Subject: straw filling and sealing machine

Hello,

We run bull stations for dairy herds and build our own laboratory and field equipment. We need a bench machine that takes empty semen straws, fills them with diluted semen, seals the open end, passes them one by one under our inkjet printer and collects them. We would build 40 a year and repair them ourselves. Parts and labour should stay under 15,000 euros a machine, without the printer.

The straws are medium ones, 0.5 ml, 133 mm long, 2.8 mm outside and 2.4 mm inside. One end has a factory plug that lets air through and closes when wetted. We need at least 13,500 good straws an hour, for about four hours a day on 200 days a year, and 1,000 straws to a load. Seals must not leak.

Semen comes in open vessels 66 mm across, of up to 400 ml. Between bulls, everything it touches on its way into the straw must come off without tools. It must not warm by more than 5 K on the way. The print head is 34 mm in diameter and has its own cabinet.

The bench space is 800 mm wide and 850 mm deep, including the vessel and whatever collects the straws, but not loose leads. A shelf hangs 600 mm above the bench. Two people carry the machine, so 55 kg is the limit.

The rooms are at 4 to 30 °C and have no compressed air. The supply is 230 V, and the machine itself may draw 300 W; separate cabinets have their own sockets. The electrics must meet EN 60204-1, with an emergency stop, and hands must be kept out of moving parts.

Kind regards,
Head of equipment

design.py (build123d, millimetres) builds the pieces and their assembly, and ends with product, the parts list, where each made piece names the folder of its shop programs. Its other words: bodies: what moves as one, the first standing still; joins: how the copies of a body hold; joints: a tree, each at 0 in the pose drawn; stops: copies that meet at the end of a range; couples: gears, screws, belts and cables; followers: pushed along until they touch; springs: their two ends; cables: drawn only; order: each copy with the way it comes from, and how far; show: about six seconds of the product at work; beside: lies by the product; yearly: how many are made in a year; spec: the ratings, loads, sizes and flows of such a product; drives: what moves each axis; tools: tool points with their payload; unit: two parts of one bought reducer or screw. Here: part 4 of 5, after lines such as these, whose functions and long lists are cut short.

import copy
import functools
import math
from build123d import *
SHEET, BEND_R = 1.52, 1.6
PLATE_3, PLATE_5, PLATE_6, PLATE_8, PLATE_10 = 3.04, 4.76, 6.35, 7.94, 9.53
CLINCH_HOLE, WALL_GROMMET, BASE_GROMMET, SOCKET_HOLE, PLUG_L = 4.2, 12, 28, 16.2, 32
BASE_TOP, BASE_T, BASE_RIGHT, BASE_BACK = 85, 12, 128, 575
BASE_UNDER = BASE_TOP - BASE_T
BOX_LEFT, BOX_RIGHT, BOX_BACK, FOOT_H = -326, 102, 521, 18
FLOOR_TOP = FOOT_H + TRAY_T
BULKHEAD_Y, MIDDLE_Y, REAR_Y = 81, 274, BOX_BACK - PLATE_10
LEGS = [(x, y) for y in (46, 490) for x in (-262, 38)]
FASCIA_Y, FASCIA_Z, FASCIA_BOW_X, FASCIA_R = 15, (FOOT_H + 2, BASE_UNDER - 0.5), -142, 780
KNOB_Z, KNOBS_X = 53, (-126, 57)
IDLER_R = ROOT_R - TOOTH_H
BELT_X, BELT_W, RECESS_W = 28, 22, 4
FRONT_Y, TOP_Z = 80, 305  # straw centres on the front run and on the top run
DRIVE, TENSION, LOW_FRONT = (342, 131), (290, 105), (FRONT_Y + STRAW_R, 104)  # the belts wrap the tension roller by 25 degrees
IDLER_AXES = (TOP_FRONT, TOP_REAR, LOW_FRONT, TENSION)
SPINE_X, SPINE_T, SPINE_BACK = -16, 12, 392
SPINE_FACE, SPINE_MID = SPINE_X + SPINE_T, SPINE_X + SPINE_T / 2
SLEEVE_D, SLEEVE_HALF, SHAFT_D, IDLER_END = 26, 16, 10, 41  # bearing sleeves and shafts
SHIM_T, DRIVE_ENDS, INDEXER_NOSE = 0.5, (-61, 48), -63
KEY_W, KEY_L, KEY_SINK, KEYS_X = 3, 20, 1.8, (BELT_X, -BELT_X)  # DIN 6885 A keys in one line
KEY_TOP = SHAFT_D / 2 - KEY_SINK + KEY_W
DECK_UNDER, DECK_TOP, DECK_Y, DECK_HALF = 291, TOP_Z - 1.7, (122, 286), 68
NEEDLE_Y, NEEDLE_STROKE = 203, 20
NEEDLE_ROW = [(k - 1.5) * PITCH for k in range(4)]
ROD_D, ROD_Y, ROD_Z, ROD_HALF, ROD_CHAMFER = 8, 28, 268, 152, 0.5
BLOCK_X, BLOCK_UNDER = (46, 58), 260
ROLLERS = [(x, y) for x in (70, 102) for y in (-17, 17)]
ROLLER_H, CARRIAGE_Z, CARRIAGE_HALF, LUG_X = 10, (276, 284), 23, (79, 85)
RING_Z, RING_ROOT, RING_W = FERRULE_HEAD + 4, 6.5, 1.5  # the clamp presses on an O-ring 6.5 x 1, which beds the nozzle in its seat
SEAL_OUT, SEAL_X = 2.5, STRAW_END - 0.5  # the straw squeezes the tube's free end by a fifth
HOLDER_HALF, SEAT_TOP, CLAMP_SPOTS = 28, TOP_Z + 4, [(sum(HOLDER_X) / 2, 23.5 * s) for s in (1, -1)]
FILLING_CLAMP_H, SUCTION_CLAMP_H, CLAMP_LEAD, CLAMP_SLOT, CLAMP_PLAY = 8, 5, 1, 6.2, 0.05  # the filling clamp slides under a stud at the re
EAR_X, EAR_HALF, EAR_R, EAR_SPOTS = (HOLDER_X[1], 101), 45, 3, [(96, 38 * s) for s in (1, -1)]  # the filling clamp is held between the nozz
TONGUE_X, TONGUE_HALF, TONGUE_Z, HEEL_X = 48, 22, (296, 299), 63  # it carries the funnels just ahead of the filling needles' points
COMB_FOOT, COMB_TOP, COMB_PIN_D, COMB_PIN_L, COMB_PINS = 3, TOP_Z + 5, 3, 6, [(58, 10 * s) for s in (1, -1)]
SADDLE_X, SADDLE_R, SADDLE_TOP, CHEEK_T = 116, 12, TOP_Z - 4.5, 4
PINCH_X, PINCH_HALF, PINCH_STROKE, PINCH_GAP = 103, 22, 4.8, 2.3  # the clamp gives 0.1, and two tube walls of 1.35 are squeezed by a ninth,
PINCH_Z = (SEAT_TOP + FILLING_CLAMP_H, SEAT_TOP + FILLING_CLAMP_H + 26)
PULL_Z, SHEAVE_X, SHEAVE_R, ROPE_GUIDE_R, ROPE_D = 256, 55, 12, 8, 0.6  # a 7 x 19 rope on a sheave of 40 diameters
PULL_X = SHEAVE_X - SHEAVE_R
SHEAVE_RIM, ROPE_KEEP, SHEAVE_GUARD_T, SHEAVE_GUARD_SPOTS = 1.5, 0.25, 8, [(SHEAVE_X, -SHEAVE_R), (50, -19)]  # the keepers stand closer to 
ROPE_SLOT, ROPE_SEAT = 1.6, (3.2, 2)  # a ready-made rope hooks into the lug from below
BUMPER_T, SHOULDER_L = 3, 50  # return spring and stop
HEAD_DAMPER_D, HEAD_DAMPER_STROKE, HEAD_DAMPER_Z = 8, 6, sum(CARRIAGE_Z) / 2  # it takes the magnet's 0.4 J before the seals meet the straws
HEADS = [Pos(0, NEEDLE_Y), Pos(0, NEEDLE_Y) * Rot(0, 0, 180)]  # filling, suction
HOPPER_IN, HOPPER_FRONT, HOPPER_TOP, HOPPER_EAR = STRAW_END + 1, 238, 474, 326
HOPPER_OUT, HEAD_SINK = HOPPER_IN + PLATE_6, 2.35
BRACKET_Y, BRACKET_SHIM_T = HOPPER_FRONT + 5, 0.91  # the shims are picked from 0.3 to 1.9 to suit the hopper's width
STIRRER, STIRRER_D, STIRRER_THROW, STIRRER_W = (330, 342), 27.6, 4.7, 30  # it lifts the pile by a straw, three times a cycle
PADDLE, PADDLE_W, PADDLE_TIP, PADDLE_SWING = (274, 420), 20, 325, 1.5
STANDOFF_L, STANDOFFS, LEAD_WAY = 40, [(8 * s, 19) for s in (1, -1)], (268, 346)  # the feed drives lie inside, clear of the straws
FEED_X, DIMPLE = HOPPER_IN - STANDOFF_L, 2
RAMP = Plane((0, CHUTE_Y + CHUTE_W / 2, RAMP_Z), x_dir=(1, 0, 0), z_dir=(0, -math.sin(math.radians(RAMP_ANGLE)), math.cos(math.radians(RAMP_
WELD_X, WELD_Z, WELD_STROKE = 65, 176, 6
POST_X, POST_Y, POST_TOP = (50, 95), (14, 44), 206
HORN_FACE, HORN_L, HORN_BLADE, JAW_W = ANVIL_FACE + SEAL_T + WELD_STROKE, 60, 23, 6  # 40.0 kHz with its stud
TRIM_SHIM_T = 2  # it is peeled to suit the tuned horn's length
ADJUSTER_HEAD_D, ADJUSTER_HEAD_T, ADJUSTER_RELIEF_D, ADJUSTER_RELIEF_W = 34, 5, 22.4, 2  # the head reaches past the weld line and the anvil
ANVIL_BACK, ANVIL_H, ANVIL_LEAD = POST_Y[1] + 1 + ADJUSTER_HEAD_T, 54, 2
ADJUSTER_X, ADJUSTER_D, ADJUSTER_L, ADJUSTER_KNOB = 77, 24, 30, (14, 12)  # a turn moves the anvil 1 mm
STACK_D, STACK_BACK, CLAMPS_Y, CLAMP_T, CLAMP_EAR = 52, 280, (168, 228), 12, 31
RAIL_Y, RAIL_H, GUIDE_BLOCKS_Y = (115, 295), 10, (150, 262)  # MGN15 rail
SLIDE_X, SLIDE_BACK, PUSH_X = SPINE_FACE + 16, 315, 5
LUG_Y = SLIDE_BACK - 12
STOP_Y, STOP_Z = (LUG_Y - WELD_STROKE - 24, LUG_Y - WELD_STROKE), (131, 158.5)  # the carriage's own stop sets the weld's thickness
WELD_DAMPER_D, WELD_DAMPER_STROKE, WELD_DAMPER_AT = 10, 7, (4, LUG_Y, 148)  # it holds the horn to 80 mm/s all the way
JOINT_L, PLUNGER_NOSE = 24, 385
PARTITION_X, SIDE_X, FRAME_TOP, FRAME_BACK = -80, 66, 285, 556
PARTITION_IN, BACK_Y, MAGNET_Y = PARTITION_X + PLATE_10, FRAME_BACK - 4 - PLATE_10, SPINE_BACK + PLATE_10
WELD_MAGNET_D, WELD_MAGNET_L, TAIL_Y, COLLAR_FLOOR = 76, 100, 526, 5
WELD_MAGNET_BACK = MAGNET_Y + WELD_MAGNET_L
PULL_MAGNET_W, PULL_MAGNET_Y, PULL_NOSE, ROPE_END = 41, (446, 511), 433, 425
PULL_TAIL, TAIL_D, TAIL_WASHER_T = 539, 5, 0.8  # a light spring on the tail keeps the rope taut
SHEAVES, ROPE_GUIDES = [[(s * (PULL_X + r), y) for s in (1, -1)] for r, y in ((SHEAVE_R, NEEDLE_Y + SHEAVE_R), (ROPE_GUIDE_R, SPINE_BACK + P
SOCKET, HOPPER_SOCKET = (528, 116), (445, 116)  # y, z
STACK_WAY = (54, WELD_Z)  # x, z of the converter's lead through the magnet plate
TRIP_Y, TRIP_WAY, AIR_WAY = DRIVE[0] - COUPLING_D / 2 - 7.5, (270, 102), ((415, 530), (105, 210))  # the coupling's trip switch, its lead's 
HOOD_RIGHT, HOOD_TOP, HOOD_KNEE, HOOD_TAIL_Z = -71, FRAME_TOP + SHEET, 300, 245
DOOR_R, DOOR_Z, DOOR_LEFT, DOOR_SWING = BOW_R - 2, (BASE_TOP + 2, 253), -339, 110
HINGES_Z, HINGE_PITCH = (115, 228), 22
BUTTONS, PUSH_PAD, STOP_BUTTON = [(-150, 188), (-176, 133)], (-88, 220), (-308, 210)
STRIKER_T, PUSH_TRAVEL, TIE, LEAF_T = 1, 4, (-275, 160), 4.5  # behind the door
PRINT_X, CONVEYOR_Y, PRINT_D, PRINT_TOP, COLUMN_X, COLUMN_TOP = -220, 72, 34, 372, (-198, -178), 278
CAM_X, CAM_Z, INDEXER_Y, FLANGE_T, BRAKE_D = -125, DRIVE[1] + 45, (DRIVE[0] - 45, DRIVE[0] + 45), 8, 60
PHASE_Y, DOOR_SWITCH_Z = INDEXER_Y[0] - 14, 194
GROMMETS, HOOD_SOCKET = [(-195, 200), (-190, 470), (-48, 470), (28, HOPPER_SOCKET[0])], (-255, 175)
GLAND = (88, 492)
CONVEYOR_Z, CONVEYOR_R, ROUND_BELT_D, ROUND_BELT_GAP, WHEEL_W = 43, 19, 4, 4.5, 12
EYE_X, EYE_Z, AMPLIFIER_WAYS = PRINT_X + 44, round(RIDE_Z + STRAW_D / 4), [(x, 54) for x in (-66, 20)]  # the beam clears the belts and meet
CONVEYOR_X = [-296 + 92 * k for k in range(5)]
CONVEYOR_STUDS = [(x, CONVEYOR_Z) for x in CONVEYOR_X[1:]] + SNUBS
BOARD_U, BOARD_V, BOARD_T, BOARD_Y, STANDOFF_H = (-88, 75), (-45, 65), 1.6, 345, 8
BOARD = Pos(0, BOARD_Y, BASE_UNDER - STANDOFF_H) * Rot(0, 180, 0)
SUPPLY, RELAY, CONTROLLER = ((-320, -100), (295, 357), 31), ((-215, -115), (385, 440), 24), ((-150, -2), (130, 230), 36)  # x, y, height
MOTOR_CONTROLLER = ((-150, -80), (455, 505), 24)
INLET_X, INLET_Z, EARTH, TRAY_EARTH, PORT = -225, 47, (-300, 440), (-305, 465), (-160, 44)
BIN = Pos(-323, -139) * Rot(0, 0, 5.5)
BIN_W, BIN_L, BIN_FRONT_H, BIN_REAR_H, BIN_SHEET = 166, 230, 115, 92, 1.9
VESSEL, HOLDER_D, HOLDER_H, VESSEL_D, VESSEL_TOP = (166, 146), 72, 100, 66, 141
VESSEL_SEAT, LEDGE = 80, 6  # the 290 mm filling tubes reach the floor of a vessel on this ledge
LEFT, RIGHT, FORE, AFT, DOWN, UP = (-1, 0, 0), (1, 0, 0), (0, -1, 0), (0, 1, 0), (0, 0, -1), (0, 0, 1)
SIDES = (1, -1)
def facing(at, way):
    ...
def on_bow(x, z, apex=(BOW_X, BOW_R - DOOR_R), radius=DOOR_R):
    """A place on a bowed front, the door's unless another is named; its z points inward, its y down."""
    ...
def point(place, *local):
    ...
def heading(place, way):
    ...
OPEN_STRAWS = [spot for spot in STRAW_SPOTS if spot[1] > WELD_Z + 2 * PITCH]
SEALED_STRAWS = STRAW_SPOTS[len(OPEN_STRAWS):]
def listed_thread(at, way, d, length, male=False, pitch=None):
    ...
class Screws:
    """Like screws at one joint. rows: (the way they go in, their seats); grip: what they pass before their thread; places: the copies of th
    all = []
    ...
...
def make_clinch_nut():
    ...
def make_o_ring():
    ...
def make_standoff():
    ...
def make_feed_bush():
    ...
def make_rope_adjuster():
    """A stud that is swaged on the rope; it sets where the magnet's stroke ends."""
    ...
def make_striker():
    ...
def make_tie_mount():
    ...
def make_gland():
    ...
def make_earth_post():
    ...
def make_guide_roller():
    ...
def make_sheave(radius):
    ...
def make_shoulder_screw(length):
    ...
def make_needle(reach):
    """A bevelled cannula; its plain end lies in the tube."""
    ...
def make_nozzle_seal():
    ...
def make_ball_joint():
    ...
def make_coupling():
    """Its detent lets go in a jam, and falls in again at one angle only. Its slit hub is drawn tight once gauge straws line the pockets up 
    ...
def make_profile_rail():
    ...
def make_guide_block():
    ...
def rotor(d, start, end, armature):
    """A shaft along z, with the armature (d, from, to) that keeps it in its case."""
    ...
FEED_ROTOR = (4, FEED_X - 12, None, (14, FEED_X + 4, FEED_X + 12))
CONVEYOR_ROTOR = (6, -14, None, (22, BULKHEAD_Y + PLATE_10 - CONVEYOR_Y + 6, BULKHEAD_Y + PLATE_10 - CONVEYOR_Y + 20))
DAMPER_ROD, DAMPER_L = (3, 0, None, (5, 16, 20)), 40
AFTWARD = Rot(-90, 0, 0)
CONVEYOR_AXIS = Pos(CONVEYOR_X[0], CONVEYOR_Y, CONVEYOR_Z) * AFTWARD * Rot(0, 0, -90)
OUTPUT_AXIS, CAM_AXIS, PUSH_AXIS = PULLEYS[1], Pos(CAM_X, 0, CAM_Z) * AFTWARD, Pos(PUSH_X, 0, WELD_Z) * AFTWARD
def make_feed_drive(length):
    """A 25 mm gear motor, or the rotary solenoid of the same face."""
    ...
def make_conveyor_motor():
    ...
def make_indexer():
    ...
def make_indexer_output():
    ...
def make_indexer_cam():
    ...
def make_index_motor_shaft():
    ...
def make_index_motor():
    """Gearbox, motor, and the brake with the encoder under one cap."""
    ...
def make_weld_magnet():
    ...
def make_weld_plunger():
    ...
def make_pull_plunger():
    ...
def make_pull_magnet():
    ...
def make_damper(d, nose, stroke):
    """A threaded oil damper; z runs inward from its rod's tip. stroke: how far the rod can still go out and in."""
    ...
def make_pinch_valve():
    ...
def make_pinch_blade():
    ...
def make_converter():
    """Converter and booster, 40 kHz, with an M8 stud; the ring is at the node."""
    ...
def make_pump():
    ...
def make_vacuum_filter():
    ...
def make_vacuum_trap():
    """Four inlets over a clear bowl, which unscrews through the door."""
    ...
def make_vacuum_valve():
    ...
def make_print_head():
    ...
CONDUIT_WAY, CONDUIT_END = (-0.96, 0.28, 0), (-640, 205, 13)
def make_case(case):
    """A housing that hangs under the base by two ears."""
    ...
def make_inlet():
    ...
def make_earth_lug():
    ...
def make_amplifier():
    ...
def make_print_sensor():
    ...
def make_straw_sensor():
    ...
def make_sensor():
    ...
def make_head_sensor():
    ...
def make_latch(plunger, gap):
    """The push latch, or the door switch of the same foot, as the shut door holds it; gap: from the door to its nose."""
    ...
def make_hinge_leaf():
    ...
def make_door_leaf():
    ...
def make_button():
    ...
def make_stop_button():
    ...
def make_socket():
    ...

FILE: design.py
def make_plug():
    """As it sits on a socket."""
    return round_part([(0, -11), (8, -11), (8, -4), (9.5, -4), (9.5, -14), (8, -14), (8, 6 - PLUG_L), (6, -PLUG_L), (0, -PLUG_L)])


def make_vessel():
    r, height = VESSEL_D / 2, VESSEL_TOP - VESSEL_SEAT
    return round_part([(0, 0), (r, 0, 2), (r, height), (r - 2, height), (r - 2, 2), (0, 2)])


def make_conduit_plug():
    return round_part([(0, 0), (10, 0), (13, 10), (13, 45), (0, 45)])


# ---- Assembly
AXES = [Pos(0, *axis) * ALONG_X for axis in IDLER_AXES] + [DRIVE_SHAFT]
BEARINGS = [axis * Pos(0, 0, z) for axis in AXES for z in (-SLEEVE_HALF, SLEEVE_HALF - 6)]
NOZZLES = [head * Pos(SEAL_X, y, TOP_Z) * ALONG_X for head in HEADS for y in NEEDLE_ROW]
HEAD_DAMPERS, WELD_DAMPER = [head * facing((BLOCK_X[1], 0, HEAD_DAMPER_Z), LEFT) for head in HEADS], facing(WELD_DAMPER_AT, FORE)
DOOR_BUTTONS = [on_bow(*spot) for spot in BUTTONS]
STRIKER_SEAT, TIE_SEAT = [on_bow(*spot) * Pos(0, 0, SHEET + 0.05) for spot in (PUSH_PAD, TIE)]
STOP_SEAT, SOCKET_SEAT, PORT_SEAT = facing((*STOP_BUTTON, HOOD_TOP), DOWN), facing((SIDE_X + PLATE_10, *SOCKET), LEFT), facing((PORT[0], BOX_BACK, PORT[1]), FORE)
PLUG_SEATS = [facing((SIDE_X + PLATE_10, *HOPPER_SOCKET), LEFT), facing((*HOOD_SOCKET, BASE_TOP), DOWN)]
WALL_GROMMETS = [facing((x, y, z), FORE) for y, ways in ((BULKHEAD_Y, AMPLIFIER_WAYS), (SPINE_BACK, [STACK_WAY])) for x, z in ways] + [facing((PARTITION_IN, *TRIP_WAY), RIGHT)]
SHEAVE_GUARDS = [Pos(0, NEEDLE_Y, BLOCK_UNDER - SHEAVE_GUARD_T / 2) * Rot(0, turn, 0) for turn in (0, 180)]
EARTH_SEATS = [Pos(*EARTH, BASE_UNDER), Pos(*TRAY_EARTH, FLOOR_TOP) * Rot(180, 0, 0)]
EARTH_POST = (POST_X[0] + 8, sum(POST_Y) / 2, POST_TOP)

if __name__ == "__main__":
    leg, foot, wheel, snub, spacer = make_leg(), make_foot(), make_conveyor_wheel(), make_snub_roller(), make_wheel_spacer()
    sleeve_, idler, idler_shaft, pulley, belt, round_belt = make_bearing_sleeve(), make_idler(), make_idler_shaft(), make_belt_pulley(), make_straw_belt(), make_round_belt()
    open_straw, sealed_straw, ferrule, cheek, roller, holder = make_straw(), make_sealed_straw(), make_nozzle_ferrule(), make_tube_cheek(), make_guide_roller(), make_nozzle_holder()
    assembly = Compound(children=[
        Location() * make_base_plate(),  # Base plate-1
        Location() * make_bulkhead(),  # Bulkhead-1
        Location() * make_middle_wall(),  # Middle wall-1
        Location() * make_rear_wall(),  # Rear wall-1
        Location() * make_tray(),  # Tray-1
        *[Pos(*spot, FLOOR_TOP) * leg for spot in LEGS],  # Leg
        *[Pos(*spot, FOOT_H) * foot for spot in LEGS],  # Foot
        Location() * make_fascia(),  # Fascia-1
        *[place * make_fascia_block() for place in FASCIA_BLOCKS],  # Fascia block
        *[facing((x, FASCIA_Y, KNOB_Z), FORE) * make_knob(23, 13, 10) for x in KNOBS_X],  # Fascia knob
        *[place * make_amplifier() for place in AMPLIFIERS],  # Detector amplifier
        *[Pos(*spot, BASE_TOP) * make_grommet(BASE_GROMMET, 22, BASE_T) for spot in GROMMETS],  # Base grommet
        *[place * make_grommet(WALL_GROMMET, 8, PLATE_10) for place in WALL_GROMMETS],  # Wall grommet
        Pos(*GLAND, BASE_TOP) * make_gland(),  # Gland-1
        *[Pos(*spot, BASE_TOP - DOWEL_L / 2) * make_dowel(DOWEL_D, DOWEL_L) for spot in DOWELS + GUIDE_PINS[:1]],  # Base dowel
        Pos(*GUIDE_PINS[1], BASE_TOP - DOWEL_L / 2) * make_dowel(GUIDE_PIN_DS[1], DOWEL_L),  # Guide pin-1
        Location() * make_straw_channel(),  # Straw channel-1
        Location() * make_conveyor_motor(),  # Conveyor motor-1
        CONVEYOR_AXIS * rotor(*CONVEYOR_ROTOR),  # Conveyor motor shaft-1
        CONVEYOR_AXIS * make_conveyor_pulley(),  # Conveyor pulley-1
        *[place * wheel for place in WHEELS[:4]],  # Conveyor wheel
        *[place * snub for place in WHEELS[4:]],  # Snub roller
        *[place * spacer for place in WHEELS],  # Wheel spacer
        *[place * Pos(0, 0, -2.5) * make_inner_ring(5, 16, 5) for place in WHEELS],  # Wheel bearing inner ring
        *[place * Pos(0, 0, -2.5) * make_outer_ring(5, 16, 5) for place in WHEELS],  # Wheel bearing outer ring
        *[Pos(0, CONVEYOR_Y + s * ROUND_BELT_GAP / 2) * Rot(90, 0, 0) * round_belt for s in SIDES],  # Round belt
        Location() * make_print_sensor(),  # Print sensor-1
        Location() * make_case(SUPPLY),  # Power supply-1
        Location() * make_case(RELAY),  # Safety relay-1
        Location() * make_case(CONTROLLER),  # Controller-1
        Location() * make_case(MOTOR_CONTROLLER),  # Motor controller-1
        BOARD * make_driver_board(),  # Driver board-1
        *[Pos(*spot, BASE_UNDER - STANDOFF_H) * make_ring(3.2, 6, STANDOFF_H) for spot in BOARD_SPOTS],  # Board spacer
        Location() * make_inlet(),  # Mains inlet-1
        *[place * Pos(0, 0, -0.5) * make_ring(4.3, 8, 0.5) for place in EARTH_SEATS],  # Earth toothed washer
        *[place * Pos(0, 0, -0.5) * make_earth_lug() for place in EARTH_SEATS],  # Earth lug
        Pos(*TRAY_EARTH, FLOOR_TOP + 1.5) * make_nut(4, 7, 3.2),  # Earth nut-1
        PORT_SEAT * make_socket(),  # Panel socket-1
        *[place * make_socket() for place in PLUG_SEATS],  # Loom socket
        *[place * make_plug() for place in PLUG_SEATS],  # Plug
        Location() * make_spine(),  # Spine-1
        *[place * sleeve_ for place in AXES[:3] + AXES[4:]],  # Bearing sleeve
        AXES[3] * make_tension_sleeve(),  # Tension sleeve-1
        Location() * make_tension_arm(),  # Tension arm-1
        *[facing(seat, way) * make_ring(5.3, 10, 1) for seat, way in TENSION_SCREWS.spots],  # Tension washer
        *[place * make_inner_ring(10, 22, 6) for place in BEARINGS],  # Shaft bearing inner ring
        *[place * make_outer_ring(10, 22, 6) for place in BEARINGS],  # Shaft bearing outer ring
        *[place * idler_shaft for place in AXES[:4]],  # Idler shaft
        *[place * idler for place in IDLERS],  # Idler
        AXES[4] * make_drive_shaft(),  # Drive shaft-1
        *[place * pulley for place in PULLEYS],  # Belt pulley
        *[place * Pos(0, 0, SLEEVE_HALF) * make_ring(SHAFT_D + 0.1, 13, SHIM_T) for place in PULLEYS],  # Pulley shim
        *[DRIVE_SHAFT * Pos(0, 0, x) * make_key() for x in KEYS_X],  # Key
        *[Pos(s * BELT_X, 0) * belt for s in SIDES],  # Straw belt
        *[Pos(0, *spot) * ALONG_X * open_straw for spot in OPEN_STRAWS],  # Straw
        *[Pos(0, *spot) * ALONG_X * sealed_straw for spot in SEALED_STRAWS],  # Sealed straw
        Location() * make_nose_bar(),  # Nose bar-1
        Location() * make_backing_plate(),  # Backing plate-1
        *[place * make_stripper_finger() for place in FINGERS],  # Stripper finger
        Location() * make_drop_guide(),  # Drop guide-1
        Pos(*GUIDE_KNOB, BASE_TOP + 11) * make_knob(11, 26, 20),  # Drop guide knob-1
        Location() * make_deck(),  # Deck-1
        *[Pos(*spot, DECK_UNDER - DOWEL_L / 2) * make_dowel(DOWEL_D, DOWEL_L) for spot in DECK_DOWELS],  # Deck dowel
        Pos(DECK_HALF, 0) * make_guard_arm(),  # Guard arm-1
        Pos(-DECK_HALF - PLATE_8, 0) * make_guard_arm(),  # Guard arm-2
        Location() * make_corner_guard(),  # Corner guard-1
        DRIVE_SHAFT * make_coupling(),  # Coupling-1
        Location() * make_indexer(),  # Indexer-1
        OUTPUT_AXIS * make_indexer_output(),  # Indexer output-1
        CAM_AXIS * make_indexer_cam(),  # Indexer cam-1
        Location() * make_index_motor(),  # Index motor-1
        CAM_AXIS * make_index_motor_shaft(),  # Index motor shaft-1
        Pos(CAM_X, PHASE_Y + PLATE_8, CAM_Z) * Rot(90, 0, 0) * make_phase_cam(),  # Phase cam-1
        *[head * make_rod_block() for head in HEADS],  # Rod block
        *[Pos(0, NEEDLE_Y + s * ROD_Y, ROD_Z) * ALONG_X * make_guide_rod() for s in SIDES],  # Guide rod
        *[head * make_needle_carriage() for head in HEADS],  # Needle carriage
        *[head * Pos(*spot, ROD_Z) * roller for head in HEADS for spot in ROLLERS],  # Guide roller
        *[head * holder for head in HEADS],  # Nozzle holder
        *[head * Pos(*spot, TONGUE_Z[0]) * make_dowel(COMB_PIN_D, COMB_PIN_L) for head in HEADS for spot in COMB_PINS],  # Comb pin
        *[head * make_funnel_comb() for head in HEADS],  # Funnel comb
        HEADS[0] * make_filling_clamp(),  # Filling clamp-1
        HEADS[0] * Pos(*EAR_SPOTS[0], SEAT_TOP) * make_shoulder_screw(FILLING_CLAMP_H + CLAMP_PLAY),  # Clamp stud-1
        HEADS[0] * Pos(*EAR_SPOTS[1], PINCH_Z[0]) * make_knob(20, 16, 20),  # Clamp knob-1

        HEADS[1] * make_suction_clamp(),  # Suction clamp-1
        *[head * Pos(0, s * (HOLDER_HALF + CHEEK_T / 2)) * cheek for head in HEADS for s in SIDES],  # Tube cheek
        *[place * Pos(0, 0, SEAL_OUT) * ferrule for place in NOZZLES],  # Nozzle ferrule
        *[place * Pos(0, 0, SEAL_OUT + RING_Z) * make_o_ring() for place in NOZZLES],  # Ferrule ring
        *[place * make_nozzle_seal() for place in NOZZLES],  # Nozzle seal
        *[place * make_needle(15) for place in NOZZLES[:4]],  # Filling needle
        *[place * make_needle(5) for place in NOZZLES[4:]],  # Suction needle
        HEADS[0] * make_pinch_valve(),  # Pinch valve-1
        HEADS[0] * Pos(PINCH_X, 0) * make_pinch_blade(),  # Pinch blade-1
        *[head * Pos(BLOCK_X[1], 0, ROD_Z) * ALONG_X * make_needle_spring() for head in HEADS],  # Needle spring
        *[head * Pos(BLOCK_X[1], 0, ROD_Z) * ALONG_X * make_shoulder_screw(SHOULDER_L) for head in HEADS],  # Stop screw
        *[head * Pos(BLOCK_X[1] + SHOULDER_L - BUMPER_T, 0, ROD_Z) * ALONG_X * make_ring(5.98, 10, BUMPER_T) for head in HEADS],  # Bumper
        *[place * make_damper(HEAD_DAMPER_D, 1, (HEAD_DAMPER_STROKE, 0)) for place in HEAD_DAMPERS],  # Head damper
        *[place * rotor(*DAMPER_ROD) for place in HEAD_DAMPERS],  # Head damper rod
        *[place * Pos(0, 0, BLOCK_X[1] - BLOCK_X[0]) * make_nut(HEAD_DAMPER_D, 11, 3) for place in HEAD_DAMPERS],  # Head damper nut
        *[Pos(*spot, PULL_Z) * make_sheave(SHEAVE_R) for spot in SHEAVES],  # Sheave
        *[place * make_sheave_guard() for place in SHEAVE_GUARDS],  # Sheave guard
        *[Pos(*spot, PULL_Z) * make_sheave(ROPE_GUIDE_R) for spot in ROPE_GUIDES],  # Rope guide
        *[place * make_pull_magnet() for place in PULL_MAGNETS],  # Pull magnet
        *[place * AFTWARD * make_pull_plunger() for place in PULL_MAGNETS],  # Pull plunger
        *[place * AFTWARD * Pos(0, 0, PULL_MAGNET_Y[1]) * make_take_up_spring() for place in PULL_MAGNETS],  # Take-up spring
        *[place * AFTWARD * Pos(0, 0, PULL_TAIL) * make_ring(3.2, 9, TAIL_WASHER_T) for place in PULL_MAGNETS],  # Tail washer
        *[place * AFTWARD * Pos(0, 0, ROPE_END) * make_rope_adjuster() for place in PULL_MAGNETS],  # Rope adjuster
        *[place * AFTWARD * Pos(0, 0, PULL_NOSE - SHEET - 2.4) * make_nut(3, 5.5, 2.4) for place in PULL_MAGNETS],  # Rope nut
        *[place * AFTWARD * Pos(0, 0, PULL_NOSE - SHEET) * make_home_flag() for place in PULL_MAGNETS],  # Home flag
        *[place * make_head_sensor() for place in HEAD_SENSORS],  # Head sensor
        *[head * Pos(LUG_X[1] - ROPE_SEAT[1], 0, PULL_Z) * ALONG_X * make_ring(ROPE_D, 3, 4) for head in HEADS],  # Rope stop
        Location() * make_right_hopper_side(),  # Right hopper side-1
        Location() * make_left_hopper_side(),  # Left hopper side-1
        *[Pos(x, 0) * make_hopper_bracket() for x in (HOPPER_OUT, -HOPPER_OUT - PLATE_6)],  # Hopper bracket
        *[Pos(x, 0) * make_bracket_shim() for x in (HOPPER_OUT - BRACKET_SHIM_T, -HOPPER_OUT)],  # Bracket shim
        Location() * make_ramp(),  # Ramp-1
        RAMP.location * make_roller_lip(),  # Roller lip-1
        *[place * make_clinch_nut() for place in RAMP_SCREWS.nut_seats() + HORN_GUARD_SCREWS.nut_seats()],  # Clinch nut
        facing((HOPPER_OUT, *LEAD_WAY), RIGHT) * make_grommet(WALL_GROMMET, 8, PLATE_6),  # Hopper grommet-1
        Location() * make_ramp_cover(),  # Ramp cover-1
        Location() * make_gate_wall(),  # Gate wall-1
        Location() * make_hopper_back(),  # Hopper back-1
        Location() * make_hopper_bar(),  # Hopper bar-1
        Location() * make_presser(),  # Presser-1
        Location() * make_straw_sensor(),  # Straw sensor-1
        Location() * make_paddle(),  # Paddle-1
        HOPPER_SHAFTS[0] * make_stirring_roller(),  # Stirring roller-1
        *[place * make_feed_shaft() for place in HOPPER_SHAFTS],  # Feed shaft
        *[place * Pos(0, 0, -HOPPER_IN) * make_feed_bush() for place in HOPPER_SHAFTS],  # Feed bush
        *[place * make_drive_plate() for place in HOPPER_SHAFTS],  # Drive plate
        *[place * Pos(*spot, FEED_X) * make_standoff() for place in HOPPER_SHAFTS for spot in STANDOFFS],  # Drive standoff
        HOPPER_SHAFTS[0] * make_feed_drive(37),  # Stirrer motor-1
        HOPPER_SHAFTS[0] * rotor(*FEED_ROTOR),  # Stirrer motor shaft-1
        HOPPER_SHAFTS[1] * make_feed_drive(15),  # Paddle solenoid-1
        HOPPER_SHAFTS[1] * rotor(*FEED_ROTOR),  # Paddle solenoid shaft-1
        Location() * make_shield(),  # Shield-1
        Location() * make_shield_bar(),  # Shield bar-1
        *[facing(seat, way) * make_shield_washer() for seat, way in SLOT_SCREWS.spots],  # Shield washer
        *[place * make_shield_keeper() for place in KEEPERS],  # Shield keeper
        Location() * make_profile_rail(),  # Profile rail-1
        *[place * make_guide_block() for place in GUIDE_BLOCKS],  # Guide block
        Location() * make_horn_carriage(),  # Horn carriage-1
        Location() * make_push_lug(),  # Push lug-1
        Location() * make_stop_block(),  # Stop block-1
        WELD_DAMPER * make_damper(WELD_DAMPER_D, WELD_DAMPER_STROKE, (0, WELD_DAMPER_STROKE)),  # Weld damper-1
        WELD_DAMPER * rotor(*DAMPER_ROD),  # Weld damper rod-1
        WELD_DAMPER * Pos(0, 0, LUG_Y - STOP_Y[0]) * make_nut(WELD_DAMPER_D, 13, 3),  # Weld damper nut-1
        *[place * make_stack_saddle() for place in CLAMPS],  # Stack saddle
        *[place * make_stack_cap() for place in CLAMPS],  # Stack cap
        Pos(WELD_X, 0, WELD_Z) * AFTWARD * make_converter(),  # Converter-1
        CLAMPS[0] * AFTWARD * Pos(0, 0, -TRIM_SHIM_T) * make_ring(STACK_D + 0.2, 60, TRIM_SHIM_T),  # Trim shim-1
        Pos(WELD_X, HORN_FACE, WELD_Z) * make_horn(),  # Horn-1
        *[facing((PUSH_X, y, WELD_Z), way) * make_ball_joint() for y, way in ((SLIDE_BACK, AFT), (PLUNGER_NOSE, FORE))],  # Ball joint
        PUSH_AXIS * Pos(0, 0, SLIDE_BACK + JOINT_L - 9) * make_dowel(6, PLUNGER_NOSE - SLIDE_BACK - 2 * JOINT_L + 18),  # Push rod-1
        *[PUSH_AXIS * Pos(0, 0, y) * make_nut(6, 10, 5.2) for y in (SLIDE_BACK + JOINT_L, PLUNGER_NOSE - JOINT_L - 5.2)],  # Push rod nut
        Location() * make_weld_magnet(),  # Weld magnet-1
        PUSH_AXIS * make_weld_plunger(),  # Weld plunger-1
        PUSH_AXIS * Pos(0, 0, WELD_MAGNET_BACK) * make_horn_spring(),  # Horn spring-1
        Location(Plane((PUSH_X, TAIL_Y, WELD_Z), x_dir=UP, z_dir=FORE)) * make_stop_collar(),  # Stop collar-1
        Location() * make_anvil_post(),  # Anvil post-1
        Location() * make_anvil(),  # Anvil-1
        facing((ADJUSTER_X, ANVIL_BACK, WELD_Z), FORE) * make_anvil_adjuster(),  # Anvil adjuster-1
        Pos(*EARTH_POST) * make_earth_post(),  # Earth post-1
        Location() * make_stack_cover(),  # Stack cover-1
        Location() * make_cover_rail(),  # Cover rail-1
        Location() * make_horn_guard(),  # Horn guard-1
        Location() * make_partition(),  # Partition-1
        Location() * make_side_plate(),  # Side plate-1
        Location() * make_magnet_plate(),  # Magnet plate-1
        Location() * make_magnet_shelf(),  # Magnet shelf-1
        Location() * make_back_plate(),  # Back plate-1
        Location() * make_magnet_lid(),  # Magnet lid-1
        Location() * make_belt_guard(),  # Belt guard-1
        *[place * make_sensor() for place in SENSORS],  # Home sensor
        SOCKET_SEAT * make_socket(),  # Generator socket-1
        *[place * Pos(0, 0, wall) * make_nut(16, 19, 3) for place, wall in zip((SOCKET_SEAT, PORT_SEAT, *PLUG_SEATS), (PLATE_10, PLATE_10, PLATE_10, BASE_T))],  # Socket nut
        Location() * make_pump(),  # Vacuum pump-1
        Location() * make_vacuum_filter(),  # Vacuum regulator-1
        Location() * make_vacuum_trap(),  # Vacuum trap-1
        Location() * make_vacuum_valve(),  # Vacuum valve-1
        Location() * make_hood(),  # Hood-1
        BROW * make_brow(),  # Brow-1
        Location() * make_door(),  # Door-1
        *[place * make_hinge_leaf() for place in HINGES],  # Hinge leaf
        *[facing(seat + way * HINGE_SCREWS.grip, way) * make_nut(3, 5.5, 2.4) for seat, way in HINGE_SCREWS.each.spots],  # Hinge nut
        *[place * make_door_leaf() for place in HINGES],  # Door leaf
        LATCHES[0] * make_latch(8, STRIKER_T + 0.05),  # Push latch-1
        LATCHES[1] * make_latch(5, 0),  # Door switch-1
        STRIKER_SEAT * make_striker(),  # Striker-1
        TIE_SEAT * make_tie_mount(),  # Tie mount-1
        on_bow(*PUSH_PAD) * round_part([(0, 0), (6, 0), (5, -3), (0, -3)]),  # Push pad-1
        *[place * make_button() for place in DOOR_BUTTONS],  # Door button
        *[place * Pos(0, 0, SHEET + 0.06) * make_nut(16, 19, 3) for place in DOOR_BUTTONS],  # Button nut
        STOP_SEAT * Pos(0, 0, -1) * make_stop_button(),  # Stop button-1
        STOP_SEAT * Pos(0, 0, -1) * make_ring(22.3, 40, 1),  # Stop legend plate-1
        STOP_SEAT * Pos(0, 0, SHEET) * make_nut(22, 27, 5),  # Stop button nut-1
        Location() * make_print_column(),  # Print column-1
        Location() * make_print_clamp(),  # Print clamp-1
        Pos(PRINT_X, CONVEYOR_Y) * make_print_head(),  # Print head-1
        facing(CONDUIT_END, CONDUIT_WAY) * make_conduit_plug(),  # Conduit plug-1
        BIN * Pos(-BIN_W, 0) * make_left_bin_cheek(),  # Left bin cheek-1
        BIN * Pos(-PLATE_5, 0) * make_right_bin_cheek(),  # Right bin cheek-1
        BIN * Pos(PLATE_5 - BIN_W, 0) * make_bin_trough(),  # Bin trough-1
        Pos(*VESSEL) * make_vessel_holder(),  # Vessel holder-1
        Pos(*VESSEL, VESSEL_SEAT) * make_vessel(),  # Vessel-1
        *WALL_SCREWS.copies(),  # Wall screw
        *TRAY_SCREWS.copies(),  # Tray screw
        *LEG_SCREWS.copies(),  # Leg screw
        *SPINE_SCREWS.copies(),  # Spine screw
        *POST_SCREWS.copies(),  # Post screw
        *PARTITION_SCREWS.copies(),  # Partition screw
        *SIDE_SCREWS.copies(),  # Side plate screw
        *COLUMN_SCREWS.copies(),  # Column screw
        *PUMP_SCREWS.copies(),  # Pump screw
        *CASE_SCREWS.copies(),  # Case screw
        *BOARD_SCREWS.copies(),  # Board screw
        *EARTH_SCREW.copies(),  # Earth screw
        *TRAY_EARTH_SCREW.copies(),  # Tray earth screw
        *INLET_SCREWS.copies(),  # Inlet screw
        *FASCIA_BLOCK_SCREWS.copies(),  # Fascia block screw
        *AMPLIFIER_SCREWS.copies(),  # Amplifier screw
        *WHEEL_SCREWS.copies(),  # Wheel screw
        *CONVEYOR_MOTOR_SCREWS.copies(),  # Conveyor motor screw
        *PULLEY_GRUB.copies(),  # Conveyor grub screw
        *CHANNEL_SCREWS.copies(),  # Channel screw
        *EYE_SCREWS.copies(),  # Print sensor screw
        *IDLER_GRUBS.copies(),  # Idler grub screw
        *HUB_GRUBS.copies(),  # Pulley grub screw
        *FINGER_SCREWS.copies(),  # Finger screw
        *COUPLING_GRUBS.copies(),  # Coupling grub screw
        *COUPLING_SCREW.copies(),  # Coupling clamp screw
        *TENSION_SCREWS.copies(),  # Tension screw
        *NOSE_SCREWS.copies(),  # Nose bar screw
        *BACKING_SCREWS.copies(),  # Backing screw
        *DECK_SCREWS.copies(),  # Deck screw
        *BLOCK_SCREWS.copies(),  # Rod block screw
        *ROD_GRUBS.copies(),  # Rod grub screw
        *SHEAVE_SCREWS.copies(),  # Sheave screw
        *SHEAVE_GUARD_SCREWS.copies(),  # Sheave guard screw
        *ROLLER_SCREWS.copies(),  # Roller screw
        *HOLDER_SCREWS.copies(),  # Holder screw
        *CHEEK_SCREWS.copies(),  # Cheek screw
        *PINCH_SCREWS.copies(),  # Pinch valve screw
        *SUCTION_CLAMP_SCREWS.copies(),  # Suction clamp screw
        *ARM_SCREWS.copies(),  # Guard arm screw
        *GUARD_SCREWS.copies(),  # Guard screw
        *BRACKET_FOOT_SCREWS.copies(),  # Bracket foot screw
        *BRACKET_SCREWS.copies(),  # Bracket screw
        *PRESSER_SCREWS.copies(),  # Presser screw
        *RAMP_SCREWS.copies(),  # Ramp screw
        *RAMP_COVER_SCREWS.copies(),  # Ramp cover screw
        *GATE_SCREWS.copies(),  # Gate wall screw
        *BACK_SCREWS.copies(),  # Hopper back screw
        *BAR_SCREWS.copies(),  # Hopper bar screw
        *SHIELD_SCREWS.copies(),  # Shield screw
        *SHIELD_BAR_SCREWS.copies(),  # Shield bar screw
        *SLOT_SCREWS.copies(),  # Shield slot screw
        *KEEPER_SCREWS.copies(),  # Keeper screw
        *FEED_DRIVE_SCREWS.copies(),  # Feed drive screw
        *DRIVE_PLATE_SCREWS.copies(),  # Drive plate screw
        *STANDOFF_SCREWS.copies(),  # Standoff screw
        *FEED_SHAFT_GRUBS.copies(),  # Feed shaft grub screw
        *STIRRER_GRUB.copies(),  # Roller grub screw
        *PADDLE_GRUB.copies(),  # Paddle grub screw
        *DETECTOR_SCREWS.copies(),  # Straw sensor screw
        *RAIL_SCREWS.copies(),  # Rail screw
        *SLIDE_SCREWS.copies(),  # Slide screw
        *SADDLE_SCREWS.copies(),  # Saddle screw
        *CAP_SCREWS.copies(),  # Stack cap screw
        *LUG_SCREWS.copies(),  # Lug screw
        *STOP_BLOCK_SCREWS.copies(),  # Stop block screw
        *ANVIL_SCREWS.copies(),  # Anvil screw
        *COVER_RAIL_SCREWS.copies(),  # Cover rail screw
        *COVER_SCREWS.copies(),  # Stack cover screw
        *HORN_GUARD_SCREWS.copies(),  # Horn guard screw
        *COLLAR_SCREW.copies(),  # Collar screw
        *WELD_MAGNET_SCREWS.copies(),  # Weld magnet screw
        *SPINE_END_SCREWS.copies(),  # Spine end screw
        *PULL_MAGNET_SCREWS.copies(),  # Pull magnet screw
        *TAIL_SCREWS.copies(),  # Tail screw
        *MAGNET_PLATE_SCREWS.copies(),  # Magnet plate screw
        *SHELF_SCREWS.copies(),  # Shelf screw
        *BACK_PLATE_SCREWS.copies(),  # Back plate screw
        *SENSOR_SCREWS.copies(),  # Sensor screw
        *HEAD_SENSOR_SCREWS.copies(),  # Head sensor screw
        *BELT_GUARD_SCREWS.copies(),  # Belt guard screw
        *LID_SCREWS.copies(),  # Lid screw
        *INDEXER_SCREWS.copies(),  # Indexer screw
        *MOTOR_SCREWS.copies(),  # Motor screw
        *PHASE_GRUB.copies(),  # Phase cam grub screw
        *FILTER_SCREWS.copies(),  # Filter screw
        *TRAP_SCREWS.copies(),  # Trap screw

        *VALVE_SCREWS.copies(),  # Valve screw
        *LATCH_SCREWS.copies(),  # Latch screw
        *PRINT_CLAMP_SCREWS.copies(),  # Print clamp screw
        *PRINT_GRUB.copies(),  # Print head grub screw
        *HOOD_TOP_SCREWS.copies(),  # Hood top screw
        *HOOD_SIDE_SCREWS.copies(),  # Hood side screw
        *HOOD_BACK_SCREWS.copies(),  # Hood back screw
        *HINGE_SCREWS.copies(),  # Hinge screw
        *DOOR_SCREWS.copies(),  # Door screw with thread lock
    ])


# ---- Product
ALU, STAINLESS, TURNING_STAINLESS, ACETAL = "aluminium 6061-T6", "stainless steel 304", "stainless steel 303", "acetal (POM)"
CREAM, BLACK, GREY = "#d6d3bb paint", "black plastic", "#8b8b86 paint"


def made(material, finish, *names, **more):
    return {name: {"folder": name.lower().replace(" ", "_").replace("-", "_"), "material": material, "finish": finish, **more} for name in names}


def bought(what, finish=None, grams=None, **more):
    return {"bought": what, **({"finish": finish} if finish else {}), **({"grams": grams} if grams else {}), **more}


def copies(name, *numbers):
    """Names of copies: one number is a count, two are the first and the last."""
    first, last = numbers if len(numbers) == 2 else (1, numbers[0])
    return [f"{name}-{k}" for k in range(first, last + 1)]


def stud(d, length, pitch=None, at=(0, 0, 0), way=DOWN):
    return [listed_thread(at, way, d, length, True, pitch)]


def nut(d, height):
    return bought(f"panel nut M{d} x 1", "stainless steel", threads=[listed_thread((0, 0, 0), UP, d, height, pitch=1)])


INDEXER, INDEX_MOTOR = "cam index gearbox, 3 stops, 150 degree cam, 45 mm centres, 8 N m", "gear motor 24 V 40 W, 64 rpm, 4 N m, with encoder and 0.5 N m spring-applied brake"
CONVEYOR_MOTOR, STIRRER_MOTOR = "gear motor 37 mm, 24 V 15 W, 500 rpm, 0.2 N m, suppressed", "gear motor 25 mm, 24 V 6 W, 200 rpm, 0.12 N m, suppressed"
PADDLE_SOLENOID, PINCH_VALVE = "rotary solenoid 25 mm, 24 V 6 W, 0.05 N m, spring return", "solenoid pinch valve for 4 tubes, twin coils, 24 V 24 W to pull in and 2 W to hold, 70 N, with M8 plug"
PULL_MAGNET, WELD_MAGNET = "pull solenoid 41 mm, 24 V 30 W, 20 mm, 30 N, with tail rod", "push solenoid 76 mm, 24 V 72 W, 7 mm, 250 N, with return buffer"
HEAD_DAMPER_UNIT, WELD_DAMPER_UNIT = "oil shock absorber M8 x 1, 6 mm stroke, 1.5 N m a cycle, spring return", "oil feed damper M10 x 1, 7 mm stroke, 80 mm/s at 170 N, spring return"
HINGE = f"butt hinge 34 mm with a stop at {DOOR_SWING} degrees, stainless"

PIECES = {
    **made(ALU, "aluminium", "Base plate", "Bulkhead", "Middle wall", "Rear wall", "Leg", "Fascia block", "Conveyor pulley", "Conveyor wheel", "Snub roller", "Spine", "Bearing sleeve", "Tension sleeve", "Tension arm",
           "Idler", "Nose bar", "Deck", "Rod block", "Needle carriage", "Nozzle holder", "Suction clamp", "Hopper bracket", "Hopper bar", "Shield bar", "Drive plate", "Horn carriage", "Push lug", "Stop block",
           "Stack saddle", "Stack cap", "Cover rail", "Side plate", "Magnet plate", "Magnet shelf", "Back plate", "Print column"),
    **made(ALU, "#3a3d42 aluminium", "Partition", "Guard arm"),
    **made(ALU, "black aluminium", "Print clamp"),
    **made(ALU, GREY, "Anvil post", "Vessel holder"),
    **made("aluminium 5052-H32", GREY, "Shield", "Belt guard"),
    **made(STAINLESS, "stainless steel", "Tray", "Fascia", "Backing plate", "Ramp", "Stack cover", "Horn guard", "Left bin cheek", "Right bin cheek", "Bin trough", "Needle spring", "Take-up spring", "Bracket shim"),
    **made(TURNING_STAINLESS, "stainless steel", "Wheel spacer", "Idler shaft", "Drive shaft", "Feed shaft", "Stop collar", "Anvil adjuster", "Shield washer"),
    **made("aluminium 5052-H32", CREAM, "Hood", "Brow", "Door", "Magnet lid"),
    **made("mild steel S235", "zinc steel", "Phase cam", "Home flag"),
    **made("hardened shaft steel", "blackened steel", "Guide rod"),
    **made("stainless steel 420", "stainless steel", "Anvil"),
    **made("titanium grade 2", "titanium", "Horn"),
    **made("spring steel", "steel", "Horn spring"),
    **made(ACETAL, "#ecead8 plastic", "Drop guide", "Straw channel", "Presser", "Paddle", "Stirring roller", "Nozzle ferrule", "Funnel comb"),
    **made(ACETAL, "#b3a583 plastic", "Tube cheek"),
    **made(ACETAL, BLACK, "Shield keeper", "Stripper finger", "Filling clamp", "Sheave guard"),
    **made("silicone", "white rubber", "Roller lip"),
    **made("acrylic", "clear", "Corner guard", "Right hopper side", "Left hopper side", "Ramp cover", "Gate wall", "Hopper back"),
    **made("FR4", "green", "Driver board"),
    "Foot": bought("rubber machine foot 32 x 18, M8 stud", "black rubber", 25, threads=stud(8, 14, way=UP)),
    "Fascia knob": bought("thumb screw M5 x 10, 23 mm knob", BLACK, 8, threads=stud(5, 10)),
    "Drop guide knob": bought("thumb screw M5 x 20, tall knob", BLACK, 7, threads=stud(5, 20)),
    "Clamp knob": bought("thumb screw M5 x 20, 20 mm knob", BLACK, 9, threads=stud(5, 20)),
    "Clamp stud": bought("shoulder screw ISO 7379 6 x 8, M5", "stainless steel", threads=stud(5, 9.5)),
    "Comb pin": bought(f"ISO2338 {COMB_PIN_D}x{COMB_PIN_L}", "stainless steel"),
    "Detector amplifier": bought("photoelectric amplifier 24 V", BLACK, 20, threads=AMPLIFIER_SCREWS.threads()),
    "Base grommet": bought("rubber grommet 28 x 22 for a 12 mm plate", "black rubber", material="rubber EPDM"),
    "Wall grommet": bought("rubber grommet 12 x 8 for a 9.5 mm plate", "black rubber", material="rubber EPDM"),
    "Hopper grommet": bought("rubber grommet 12 x 8 for a 6.4 mm plate", "black rubber", material="rubber EPDM"),
    "Gland": bought("GLAND M12"),
    "Base dowel": bought(f"ISO2338 {DOWEL_D}x{DOWEL_L}"), "Deck dowel": bought(f"ISO2338 {DOWEL_D}x{DOWEL_L}"), "Guide pin": bought(f"ISO2338 {GUIDE_PIN_DS[1]}x{DOWEL_L}"),
    "Key": bought(f"parallel key DIN 6885 A {KEY_W} x {KEY_W} x {KEY_L}", "stainless steel", material=STAINLESS), "Pulley shim": bought("inner ring shim 10 x 13 x 0.5", "stainless steel", material=STAINLESS),
    "Conveyor motor": bought(CONVEYOR_MOTOR, "steel", 190, threads=CONVEYOR_MOTOR_SCREWS.threads()), "Conveyor motor shaft": bought(CONVEYOR_MOTOR, "steel", 40),
    "Wheel bearing inner ring": bought("BEARING 625"), "Wheel bearing outer ring": bought("BEARING 625"),
    "Shaft bearing inner ring": bought("BEARING 6900"), "Shaft bearing outer ring": bought("BEARING 6900"),
    "Round belt": bought("round polyurethane belt 4 mm, welded endless", "green rubber", 13, material="TPU"),  # welded 3% shorter than it sits
    "Print sensor": bought("photoelectric sensor head with slotted ears, print trigger", BLACK, 5),
    "Power supply": bought("power supply 100-240 V to 24 V 14.6 A 350 W, fanless, short-circuit proof", "aluminium", 680),
    "Safety relay": bought("safety relay 24 V, two zones of two channels, three 16 A outputs", "yellow plastic", 200),
    "Motor controller": bought("DC motor controller 24 V, four quadrants, current limit set to 5 A", "aluminium", 90),
    "Controller": bought("programmable controller 24 V, 16 inputs, 16 transistor outputs", "grey plastic", 380),
    "Board spacer": bought("spacer 3.2 x 6 x 8", "white plastic", material="PA6"),
    "Mains inlet": bought("IEC C14 inlet 250 V with two-pole switch, fuse T4A and filter", BLACK, 60),
    "Earth lug": bought("ring terminal M4, 1.5 mm2", "tin", 1, material="copper"),
    "Earth toothed washer": bought("toothed lock washer DIN 6798 A 4.3", "stainless steel"), "Earth nut": bought("ISO4032 M4", "stainless steel"),
    "Panel socket": bought("round socket M16, 8 poles, keyed", "nickel", 25, threads=stud(16, 20, 1, way=UP)),
    "Loom socket": bought("round socket M16, 8 poles, keyed, for a screw ring", "nickel", 25, threads=stud(16, 20, 1, way=UP) + stud(16, 8, 1, at=(0, 0, -3))),
    "Plug": bought("round plug M16, 8 poles, keyed, with screw ring", "nickel", 22, threads=[listed_thread((0, 0, -4), DOWN, 16, 7, pitch=1)]),
    "Tension washer": bought("ISO7089 M5"),
    "Belt pulley": bought("T5 pulley, 24 teeth, 23 wide, no hub, bore 10 with keyway 3 and M4 set screw hole in line with a tooth gap", "aluminium", 65, material=ALU, threads=[listed_thread((0, IDLER_R, BELT_X), FORE, 4, IDLER_R - KEY_TOP)]),
    "Straw belt": bought("T5 timing belt 910 x 22, polyurethane with steel cords, pocketed back, one of a pair slit from one sleeve", "#c9c7b2 rubber", 100, material="TPU"),
    "Straw": bought("medium straw 0.5 ml, 133 x 2.8", "clear", 0.3, material="PVC", prop=True),
    "Sealed straw": bought("medium straw 0.5 ml, filled and sealed", "clear", 0.8, material="PVC", prop=True),
    "Coupling": bought("flexible safety coupling 40 x 34, no backlash, single-position ball detent set to 5 N m, switching ring, keyed bore 10 and clamp hub 10", "aluminium", 110,
                       threads=[listed_thread(seat - way, way, 4, 7) for seat, way in COUPLING_GRUBS.spots] + COUPLING_SCREW.threads()),
    "Indexer": bought(INDEXER, "dark grey paint", 2750, threads=MOTOR_SCREWS.threads()), "Indexer output": bought(INDEXER, "steel", 150), "Indexer cam": bought(INDEXER, "steel", 520),
    "Index motor": bought(INDEX_MOTOR, "black paint", 1800), "Index motor shaft": bought(INDEX_MOTOR, "steel", 500),
    "Guide roller": bought("ball bearing track roller on an eccentric bush, U groove for 8 mm rod, 4 x 19 x 10", "stainless steel", 13),  # the bushes take up the play
    "Ferrule ring": bought("ORING 6.5x1", material="rubber EPDM"),
    "Nozzle seal": bought("silicone tube 4.5 x 1.8, the end that seals on the straw", "#eee6c8 rubber", material="silicone"),
    "Filling needle": bought("stainless cannula 1.7 x 25, bevelled", "stainless steel"), "Suction needle": bought("stainless cannula 1.7 x 15, bevelled", "stainless steel"),
    "Pinch valve": bought(PINCH_VALVE, "#2c2e33 paint", 140, threads=PINCH_SCREWS.threads()), "Pinch blade": bought(PINCH_VALVE, "stainless steel", 15),
    "Stop screw": bought("shoulder screw ISO 7379 6 x 50, M5", "stainless steel", threads=stud(5, 9.5)),
    "Bumper": bought("polyurethane buffer washer 6 x 10 x 3, 90 Shore A", "black rubber", material="TPU"),
    "Head damper": bought(HEAD_DAMPER_UNIT, "stainless steel", 9, threads=stud(HEAD_DAMPER_D, DAMPER_L, 1, at=(0, 0, 1), way=UP)), "Head damper rod": bought(HEAD_DAMPER_UNIT, "stainless steel", 1.5),
    "Weld damper": bought(WELD_DAMPER_UNIT, "stainless steel", 16, threads=stud(WELD_DAMPER_D, DAMPER_L, 1, at=(0, 0, WELD_DAMPER_STROKE), way=UP)), "Weld damper rod": bought(WELD_DAMPER_UNIT, "stainless steel", 1.5),
    "Head damper nut": nut(HEAD_DAMPER_D, 3), "Weld damper nut": nut(WELD_DAMPER_D, 3),
    "Sheave": bought("ball bearing cable pulley 27 mm, bore 3", "white plastic", 6), "Rope guide": bought("ball bearing cable pulley 19 mm, bore 3", "white plastic", 4),
    "Pull magnet": bought(PULL_MAGNET, "zinc steel", 520, threads=PULL_MAGNET_SCREWS.threads()), "Pull plunger": bought(PULL_MAGNET, "steel", 90, threads=[listed_thread((0, 0, PULL_NOSE), UP, 3, 12), listed_thread((0, 0, PULL_TAIL), DOWN, 3, 10)]),
    "Tail washer": bought("large washer ISO 7093, 3.2 x 9 x 0.8", "stainless steel"),
    "Rope adjuster": bought("swaged stud M3 x 12 for 0.6 wire rope", "stainless steel", 1, threads=stud(3, 12, at=(0, 0, 3), way=UP)), "Rope nut": bought("ISO4032 M3", "stainless steel"),
    "Rope stop": bought("swaged stop for 0.6 wire rope", "stainless steel"),  # rope, stop and stud come made up
    "Clinch nut": bought("CLINCH M3", "stainless steel", material="stainless steel 420"),  # the hardened kind, made for stainless sheet
    "Drive standoff": bought(f"hexagon standoff M3 x {STANDOFF_L}, both ends female", "stainless steel", 7, threads=[listed_thread((0, 0, 0), UP, 3, 8), listed_thread((0, 0, STANDOFF_L), DOWN, 3, 8)]),
    "Feed bush": bought("flanged plain bush 6 x 8 x 7, dry running", "white plastic", material=ACETAL),
    "Stirrer motor": bought(STIRRER_MOTOR, "steel", 70, threads=FEED_DRIVE_SCREWS.threads()), "Stirrer motor shaft": bought(STIRRER_MOTOR, "steel", 12),
    "Paddle solenoid": bought(PADDLE_SOLENOID, "zinc steel", 35, threads=FEED_DRIVE_SCREWS.threads()), "Paddle solenoid shaft": bought(PADDLE_SOLENOID, "steel", 12),
    "Straw sensor": bought("photoelectric sensor head, straw present", "dark grey plastic", 5),
    "Profile rail": bought("profile rail MGN15, 180 long", "stainless steel", 190), "Guide block": bought("guide block MGN15C", "stainless steel", 59, threads=SLIDE_SCREWS.threads()),
    "Converter": bought("ultrasonic converter with booster, 40 kHz 400 W, with coaxial plug", "aluminium", 720, threads=stud(8, 12, at=(0, 0, HORN_FACE + HORN_L))),
    "Trim shim": bought("laminated shim ring 52 x 60 x 2, peels in steps of 0.05", "stainless steel", material=STAINLESS),
    "Ball joint": bought("axial ball joint M6", "zinc steel", 22, threads=stud(6, 10) + [listed_thread((0, 0, JOINT_L), DOWN, 6, 11)]),
    "Push rod": bought("threaded rod M6 x 40", "stainless steel", threads=stud(6, 40, way=UP)), "Push rod nut": bought("ISO4032 M6"),
    "Weld magnet": bought(WELD_MAGNET, "zinc steel", 2300, threads=WELD_MAGNET_SCREWS.threads(10)), "Weld plunger": bought(WELD_MAGNET, "steel", 500, threads=[listed_thread((0, 0, PLUNGER_NOSE), UP, 6, 12), listed_thread((0, 0, TAIL_Y - COLLAR_FLOOR), DOWN, 6, 12)]),
    "Earth post": bought("earthing post for a snap lead, M4", "stainless steel", 4, threads=stud(4, 8)),
    "Home sensor": bought("inductive home switch 24 V", "orange plastic", 10, threads=SENSOR_SCREWS.threads()), "Head sensor": bought("flat inductive home switch 24 V, 3 mm range", "orange plastic", 5),
    "Generator socket": bought("round socket M16, coaxial with 4 poles, keyed", "nickel", 25, threads=stud(16, 20, 1, way=UP)), "Socket nut": nut(16, 3),
    "Vacuum pump": bought("diaphragm vacuum pump 24 V 30 W, 12 l/min, on rubber feet", "grey paint", 2200, threads=PUMP_SCREWS.threads()),
    "Vacuum regulator": bought("vacuum regulator with filter bowl and 40 mm gauge", "aluminium", 310, threads=FILTER_SCREWS.threads()),
    "Vacuum trap": bought("liquid trap with 4 inlets, hydrophobic filter and 25 ml screw-on bowl", "white plastic", 70, threads=TRAP_SCREWS.threads()),
    "Vacuum valve": bought("3/2 vacuum valve 24 V 4 W", "dark grey plastic", 110, threads=VALVE_SCREWS.threads()),
    "Hinge leaf": bought(HINGE, "stainless steel"), "Door leaf": bought(HINGE, "stainless steel", threads=DOOR_SCREWS.threads(LEAF_T + 0.1)),
    "Hinge nut": bought("ISO4032 M3", "stainless steel"),
    "Push latch": bought("magnetic push latch, 20 N, 3 mm push", BLACK, 12, threads=LATCH_SCREWS.threads()), "Striker": bought("self-adhesive steel striker for a magnetic latch", "zinc steel", material="mild steel S235"),
    "Tie mount": bought("self-adhesive tie mount 19 x 19 with its cable tie", "white plastic", material="PA6"),
    "Door switch": bought("door interlock switch 24 V, two channels, plunger with 6 mm overtravel", BLACK, 12, threads=LATCH_SCREWS.threads()),
    "Push pad": bought("FOOT 12x3", "dark grey rubber"),
    "Door button": bought("push button 16 mm, 24 V, stainless", "stainless steel", 15, threads=stud(16, 24, 1, way=UP)), "Button nut": nut(16, 3),
    "Stop button": bought("emergency stop button 22 mm, two NC contacts", "red plastic", 45, threads=stud(22, 20, 1, way=UP)),
    "Stop legend plate": bought("legend plate 40 mm", "#4a4a3c plastic", 2), "Stop button nut": nut(22, 5),
    "Print head": bought("continuous inkjet print head, 34 mm", "stainless steel", 600),
    "Conduit plug": bought("print head conduit plug", BLACK, 60),
    "Vessel": bought("semen vessel 175 ml", "#efece0 plastic", 28, material="PP"),  # the taller 400 ml vessel takes the same seat
    **{screws.name: bought(f"{screws.head} M{screws.d}x{screws.length}", "stainless steel") for screws in Screws.all},
}
PIECES["Base plate"]["threads"] = [listed_thread((*GLAND, BASE_TOP), DOWN, 12, BASE_T, pitch=1.5)]
PIECES["Rod block"]["threads"] = [listed_thread((BLOCK_X[1], 0, HEAD_DAMPER_Z), LEFT, HEAD_DAMPER_D, BLOCK_X[1] - BLOCK_X[0], pitch=1)]
PIECES["Stop block"]["threads"] = [listed_thread(WELD_DAMPER_SEAT, FORE, WELD_DAMPER_D, STOP_Y[1] - STOP_Y[0], pitch=1)]
PIECES["Anvil post"]["threads"] = [listed_thread((ADJUSTER_X, POST_Y[0], WELD_Z), AFT, ADJUSTER_D, POST_Y[1] - POST_Y[0], pitch=1)]
PIECES["Anvil adjuster"]["threads"] = stud(ADJUSTER_D, ADJUSTER_L - ADJUSTER_HEAD_T - ADJUSTER_RELIEF_W, 1, at=(0, 0, ADJUSTER_L))


def needle_head(k, needle):
    nozzles = (4 * k + 1, 4 * k + 4)
    return [f"Needle carriage-{k + 1}", f"Nozzle holder-{k + 1}", *copies("Guide roller", *nozzles), *copies("Tube cheek", 2 * k + 1, 2 * k + 2), *copies("Nozzle ferrule", *nozzles), *copies("Nozzle seal", *nozzles),
            *copies("Ferrule ring", *nozzles), *copies(needle, 4), f"Funnel comb-{k + 1}", *copies("Comb pin", 2 * k + 1, 2 * k + 2), f"Rope stop-{k + 1}", *ROLLER_SCREWS.names(k), *HOLDER_SCREWS.names(k), *CHEEK_SCREWS.names(k)]


IDLER_JOINTS = ("top front idler", "top rear idler", "low front idler", "tension idler")
WHEEL_COPIES = copies("Conveyor wheel", 4) + copies("Snub roller", 2)
BODIES = {
    "frame": ["Base plate-1"],
    "index": ["Drive shaft-1", *copies("Belt pulley", 2), *copies("Key", 2), *copies("Pulley shim", 2), *HUB_GRUBS.names(), "Coupling-1", *COUPLING_GRUBS.names(), *COUPLING_SCREW.names(), "Indexer output-1", *copies("Shaft bearing inner ring", 9, 10)],
    "cam": ["Indexer cam-1", "Index motor shaft-1", "Phase cam-1", *PHASE_GRUB.names()],
    **{name: [f"Idler shaft-{k + 1}", *copies("Idler", 2 * k + 1, 2 * k + 2), *copies("Idler grub screw", 2 * k + 1, 2 * k + 2), *copies("Shaft bearing inner ring", 2 * k + 1, 2 * k + 2)] for k, name in enumerate(IDLER_JOINTS)},
    "filling": needle_head(0, "Filling needle") + ["Filling clamp-1", "Clamp stud-1", "Clamp knob-1", "Pinch valve-1", *PINCH_SCREWS.names()],
    "suction": needle_head(1, "Suction needle") + ["Suction clamp-1", *SUCTION_CLAMP_SCREWS.names()],
    "filling damper": ["Head damper rod-1"], "suction damper": ["Head damper rod-2"], "weld damper": ["Weld damper rod-1"],
    "pinch": ["Pinch blade-1"], **{f"{name} plunger": [f"Pull plunger-{k}", f"Rope adjuster-{k}", f"Rope nut-{k}", f"Home flag-{k}", f"Tail washer-{k}", f"Tail screw-{k}"] for k, name in ((1, "filling"), (2, "suction"))},
    "weld": ["Horn carriage-1", *copies("Guide block", 2), "Push lug-1", *copies("Stack saddle", 2), *copies("Stack cap", 2), "Converter-1", "Trim shim-1", "Horn-1", *copies("Ball joint", 2), "Push rod-1", *copies("Push rod nut", 2),
             "Weld plunger-1", "Stop collar-1", *[name for screws in (SLIDE_SCREWS, SADDLE_SCREWS, CAP_SCREWS, LUG_SCREWS, COLLAR_SCREW) for name in screws.names()]],
    "stirrer": ["Feed shaft-1", "Stirring roller-1", "Stirrer motor shaft-1", *FEED_SHAFT_GRUBS.names(0), *STIRRER_GRUB.names()],
    "paddle": ["Feed shaft-2", "Paddle-1", "Paddle solenoid shaft-1", *FEED_SHAFT_GRUBS.names(1), *PADDLE_GRUB.names()],
    "conveyor": ["Conveyor pulley-1", "Conveyor motor shaft-1", *PULLEY_GRUB.names()],
    **{f"conveyor idler {k + 1}": [name, f"Wheel bearing outer ring-{k + 1}"] for k, name in enumerate(WHEEL_COPIES)},
    "bin": ["Bin trough-1", "Left bin cheek-1", "Right bin cheek-1"],
    "door": ["Door-1", *copies("Door leaf", 2), *DOOR_SCREWS.names(), "Push pad-1", "Striker-1", "Tie mount-1", *copies("Door button", 2), *copies("Button nut", 2)],
}


def joint(name, kind, at, axis, span=None, on="frame", **more):
    return {"name": name, "type": kind, "on": on, "moves": name, "at": list(at), "axis": list(axis), **({"range": span} if span else {}), **more}


JOINTS = [
    joint("index", "hinge", (0, *DRIVE), RIGHT), joint("cam", "hinge", (CAM_X, DRIVE[0], CAM_Z), AFT),
    *[joint(name, "hinge", (0, *axis), RIGHT) for name, axis in zip(IDLER_JOINTS, IDLER_AXES)],
    joint("filling", "slide", (LUG_X[1], NEEDLE_Y, ROD_Z), RIGHT, [0, NEEDLE_STROKE]), joint("suction", "slide", (-LUG_X[1], NEEDLE_Y, ROD_Z), LEFT, [0, NEEDLE_STROKE]),
    joint("filling plunger", "slide", (PULL_X, PULL_MAGNET_Y[0], PULL_Z), FORE, [0, NEEDLE_STROKE]), joint("suction plunger", "slide", (-PULL_X, PULL_MAGNET_Y[0], PULL_Z), FORE, [0, NEEDLE_STROKE]),
    joint("pinch", "slide", (PINCH_X, NEEDLE_Y, PINCH_Z[0]), DOWN, [0, PINCH_STROKE], on="filling"),
    joint("weld", "slide", (SPINE_FACE + 7, sum(GUIDE_BLOCKS_Y) / 2, WELD_Z), FORE, [0, WELD_STROKE]),
    *[joint(f"{name} damper", "slide", point(place, 0, 0, 0), heading(place, DOWN), [0, HEAD_DAMPER_STROKE]) for name, place in zip(("filling", "suction"), HEAD_DAMPERS)],
    joint("weld damper", "slide", WELD_DAMPER_AT, FORE, [0, WELD_DAMPER_STROKE]),
    joint("stirrer", "hinge", (0, *STIRRER), LEFT), joint("paddle", "hinge", (0, *PADDLE), RIGHT, [0, PADDLE_SWING]),
    joint("conveyor", "hinge", (CONVEYOR_X[0], CONVEYOR_Y, CONVEYOR_Z), FORE),
    *[joint(f"conveyor idler {k + 1}", "hinge", (x, CONVEYOR_Y, z), FORE) for k, (x, z) in enumerate(CONVEYOR_STUDS)],
    joint("door", "hinge", (*KNUCKLE, sum(HINGES_Z) / 2), DOWN, [0, DOOR_SWING], holds_by="hand"),  # shut, the magnetic latch holds it, and a push of 3 mm past 0 lets it go
    joint("bin", "slide", point(BIN, -BIN_W / 2, BIN_L / 2, 0), heading(BIN, LEFT), [0, 160], loose=True),  # it only stands on the bench, and is taken away before the door opens
]

SLEEVES = copies("Bearing sleeve", 3) + ["Tension sleeve-1", "Bearing sleeve-4"]
SHAFTS = copies("Idler shaft", 4) + ["Drive shaft-1"]
STRAWS = copies("Straw", len(OPEN_STRAWS)) + copies("Sealed straw", len(SEALED_STRAWS))
NEEDLES = copies("Filling needle", 4) + copies("Suction needle", 4)
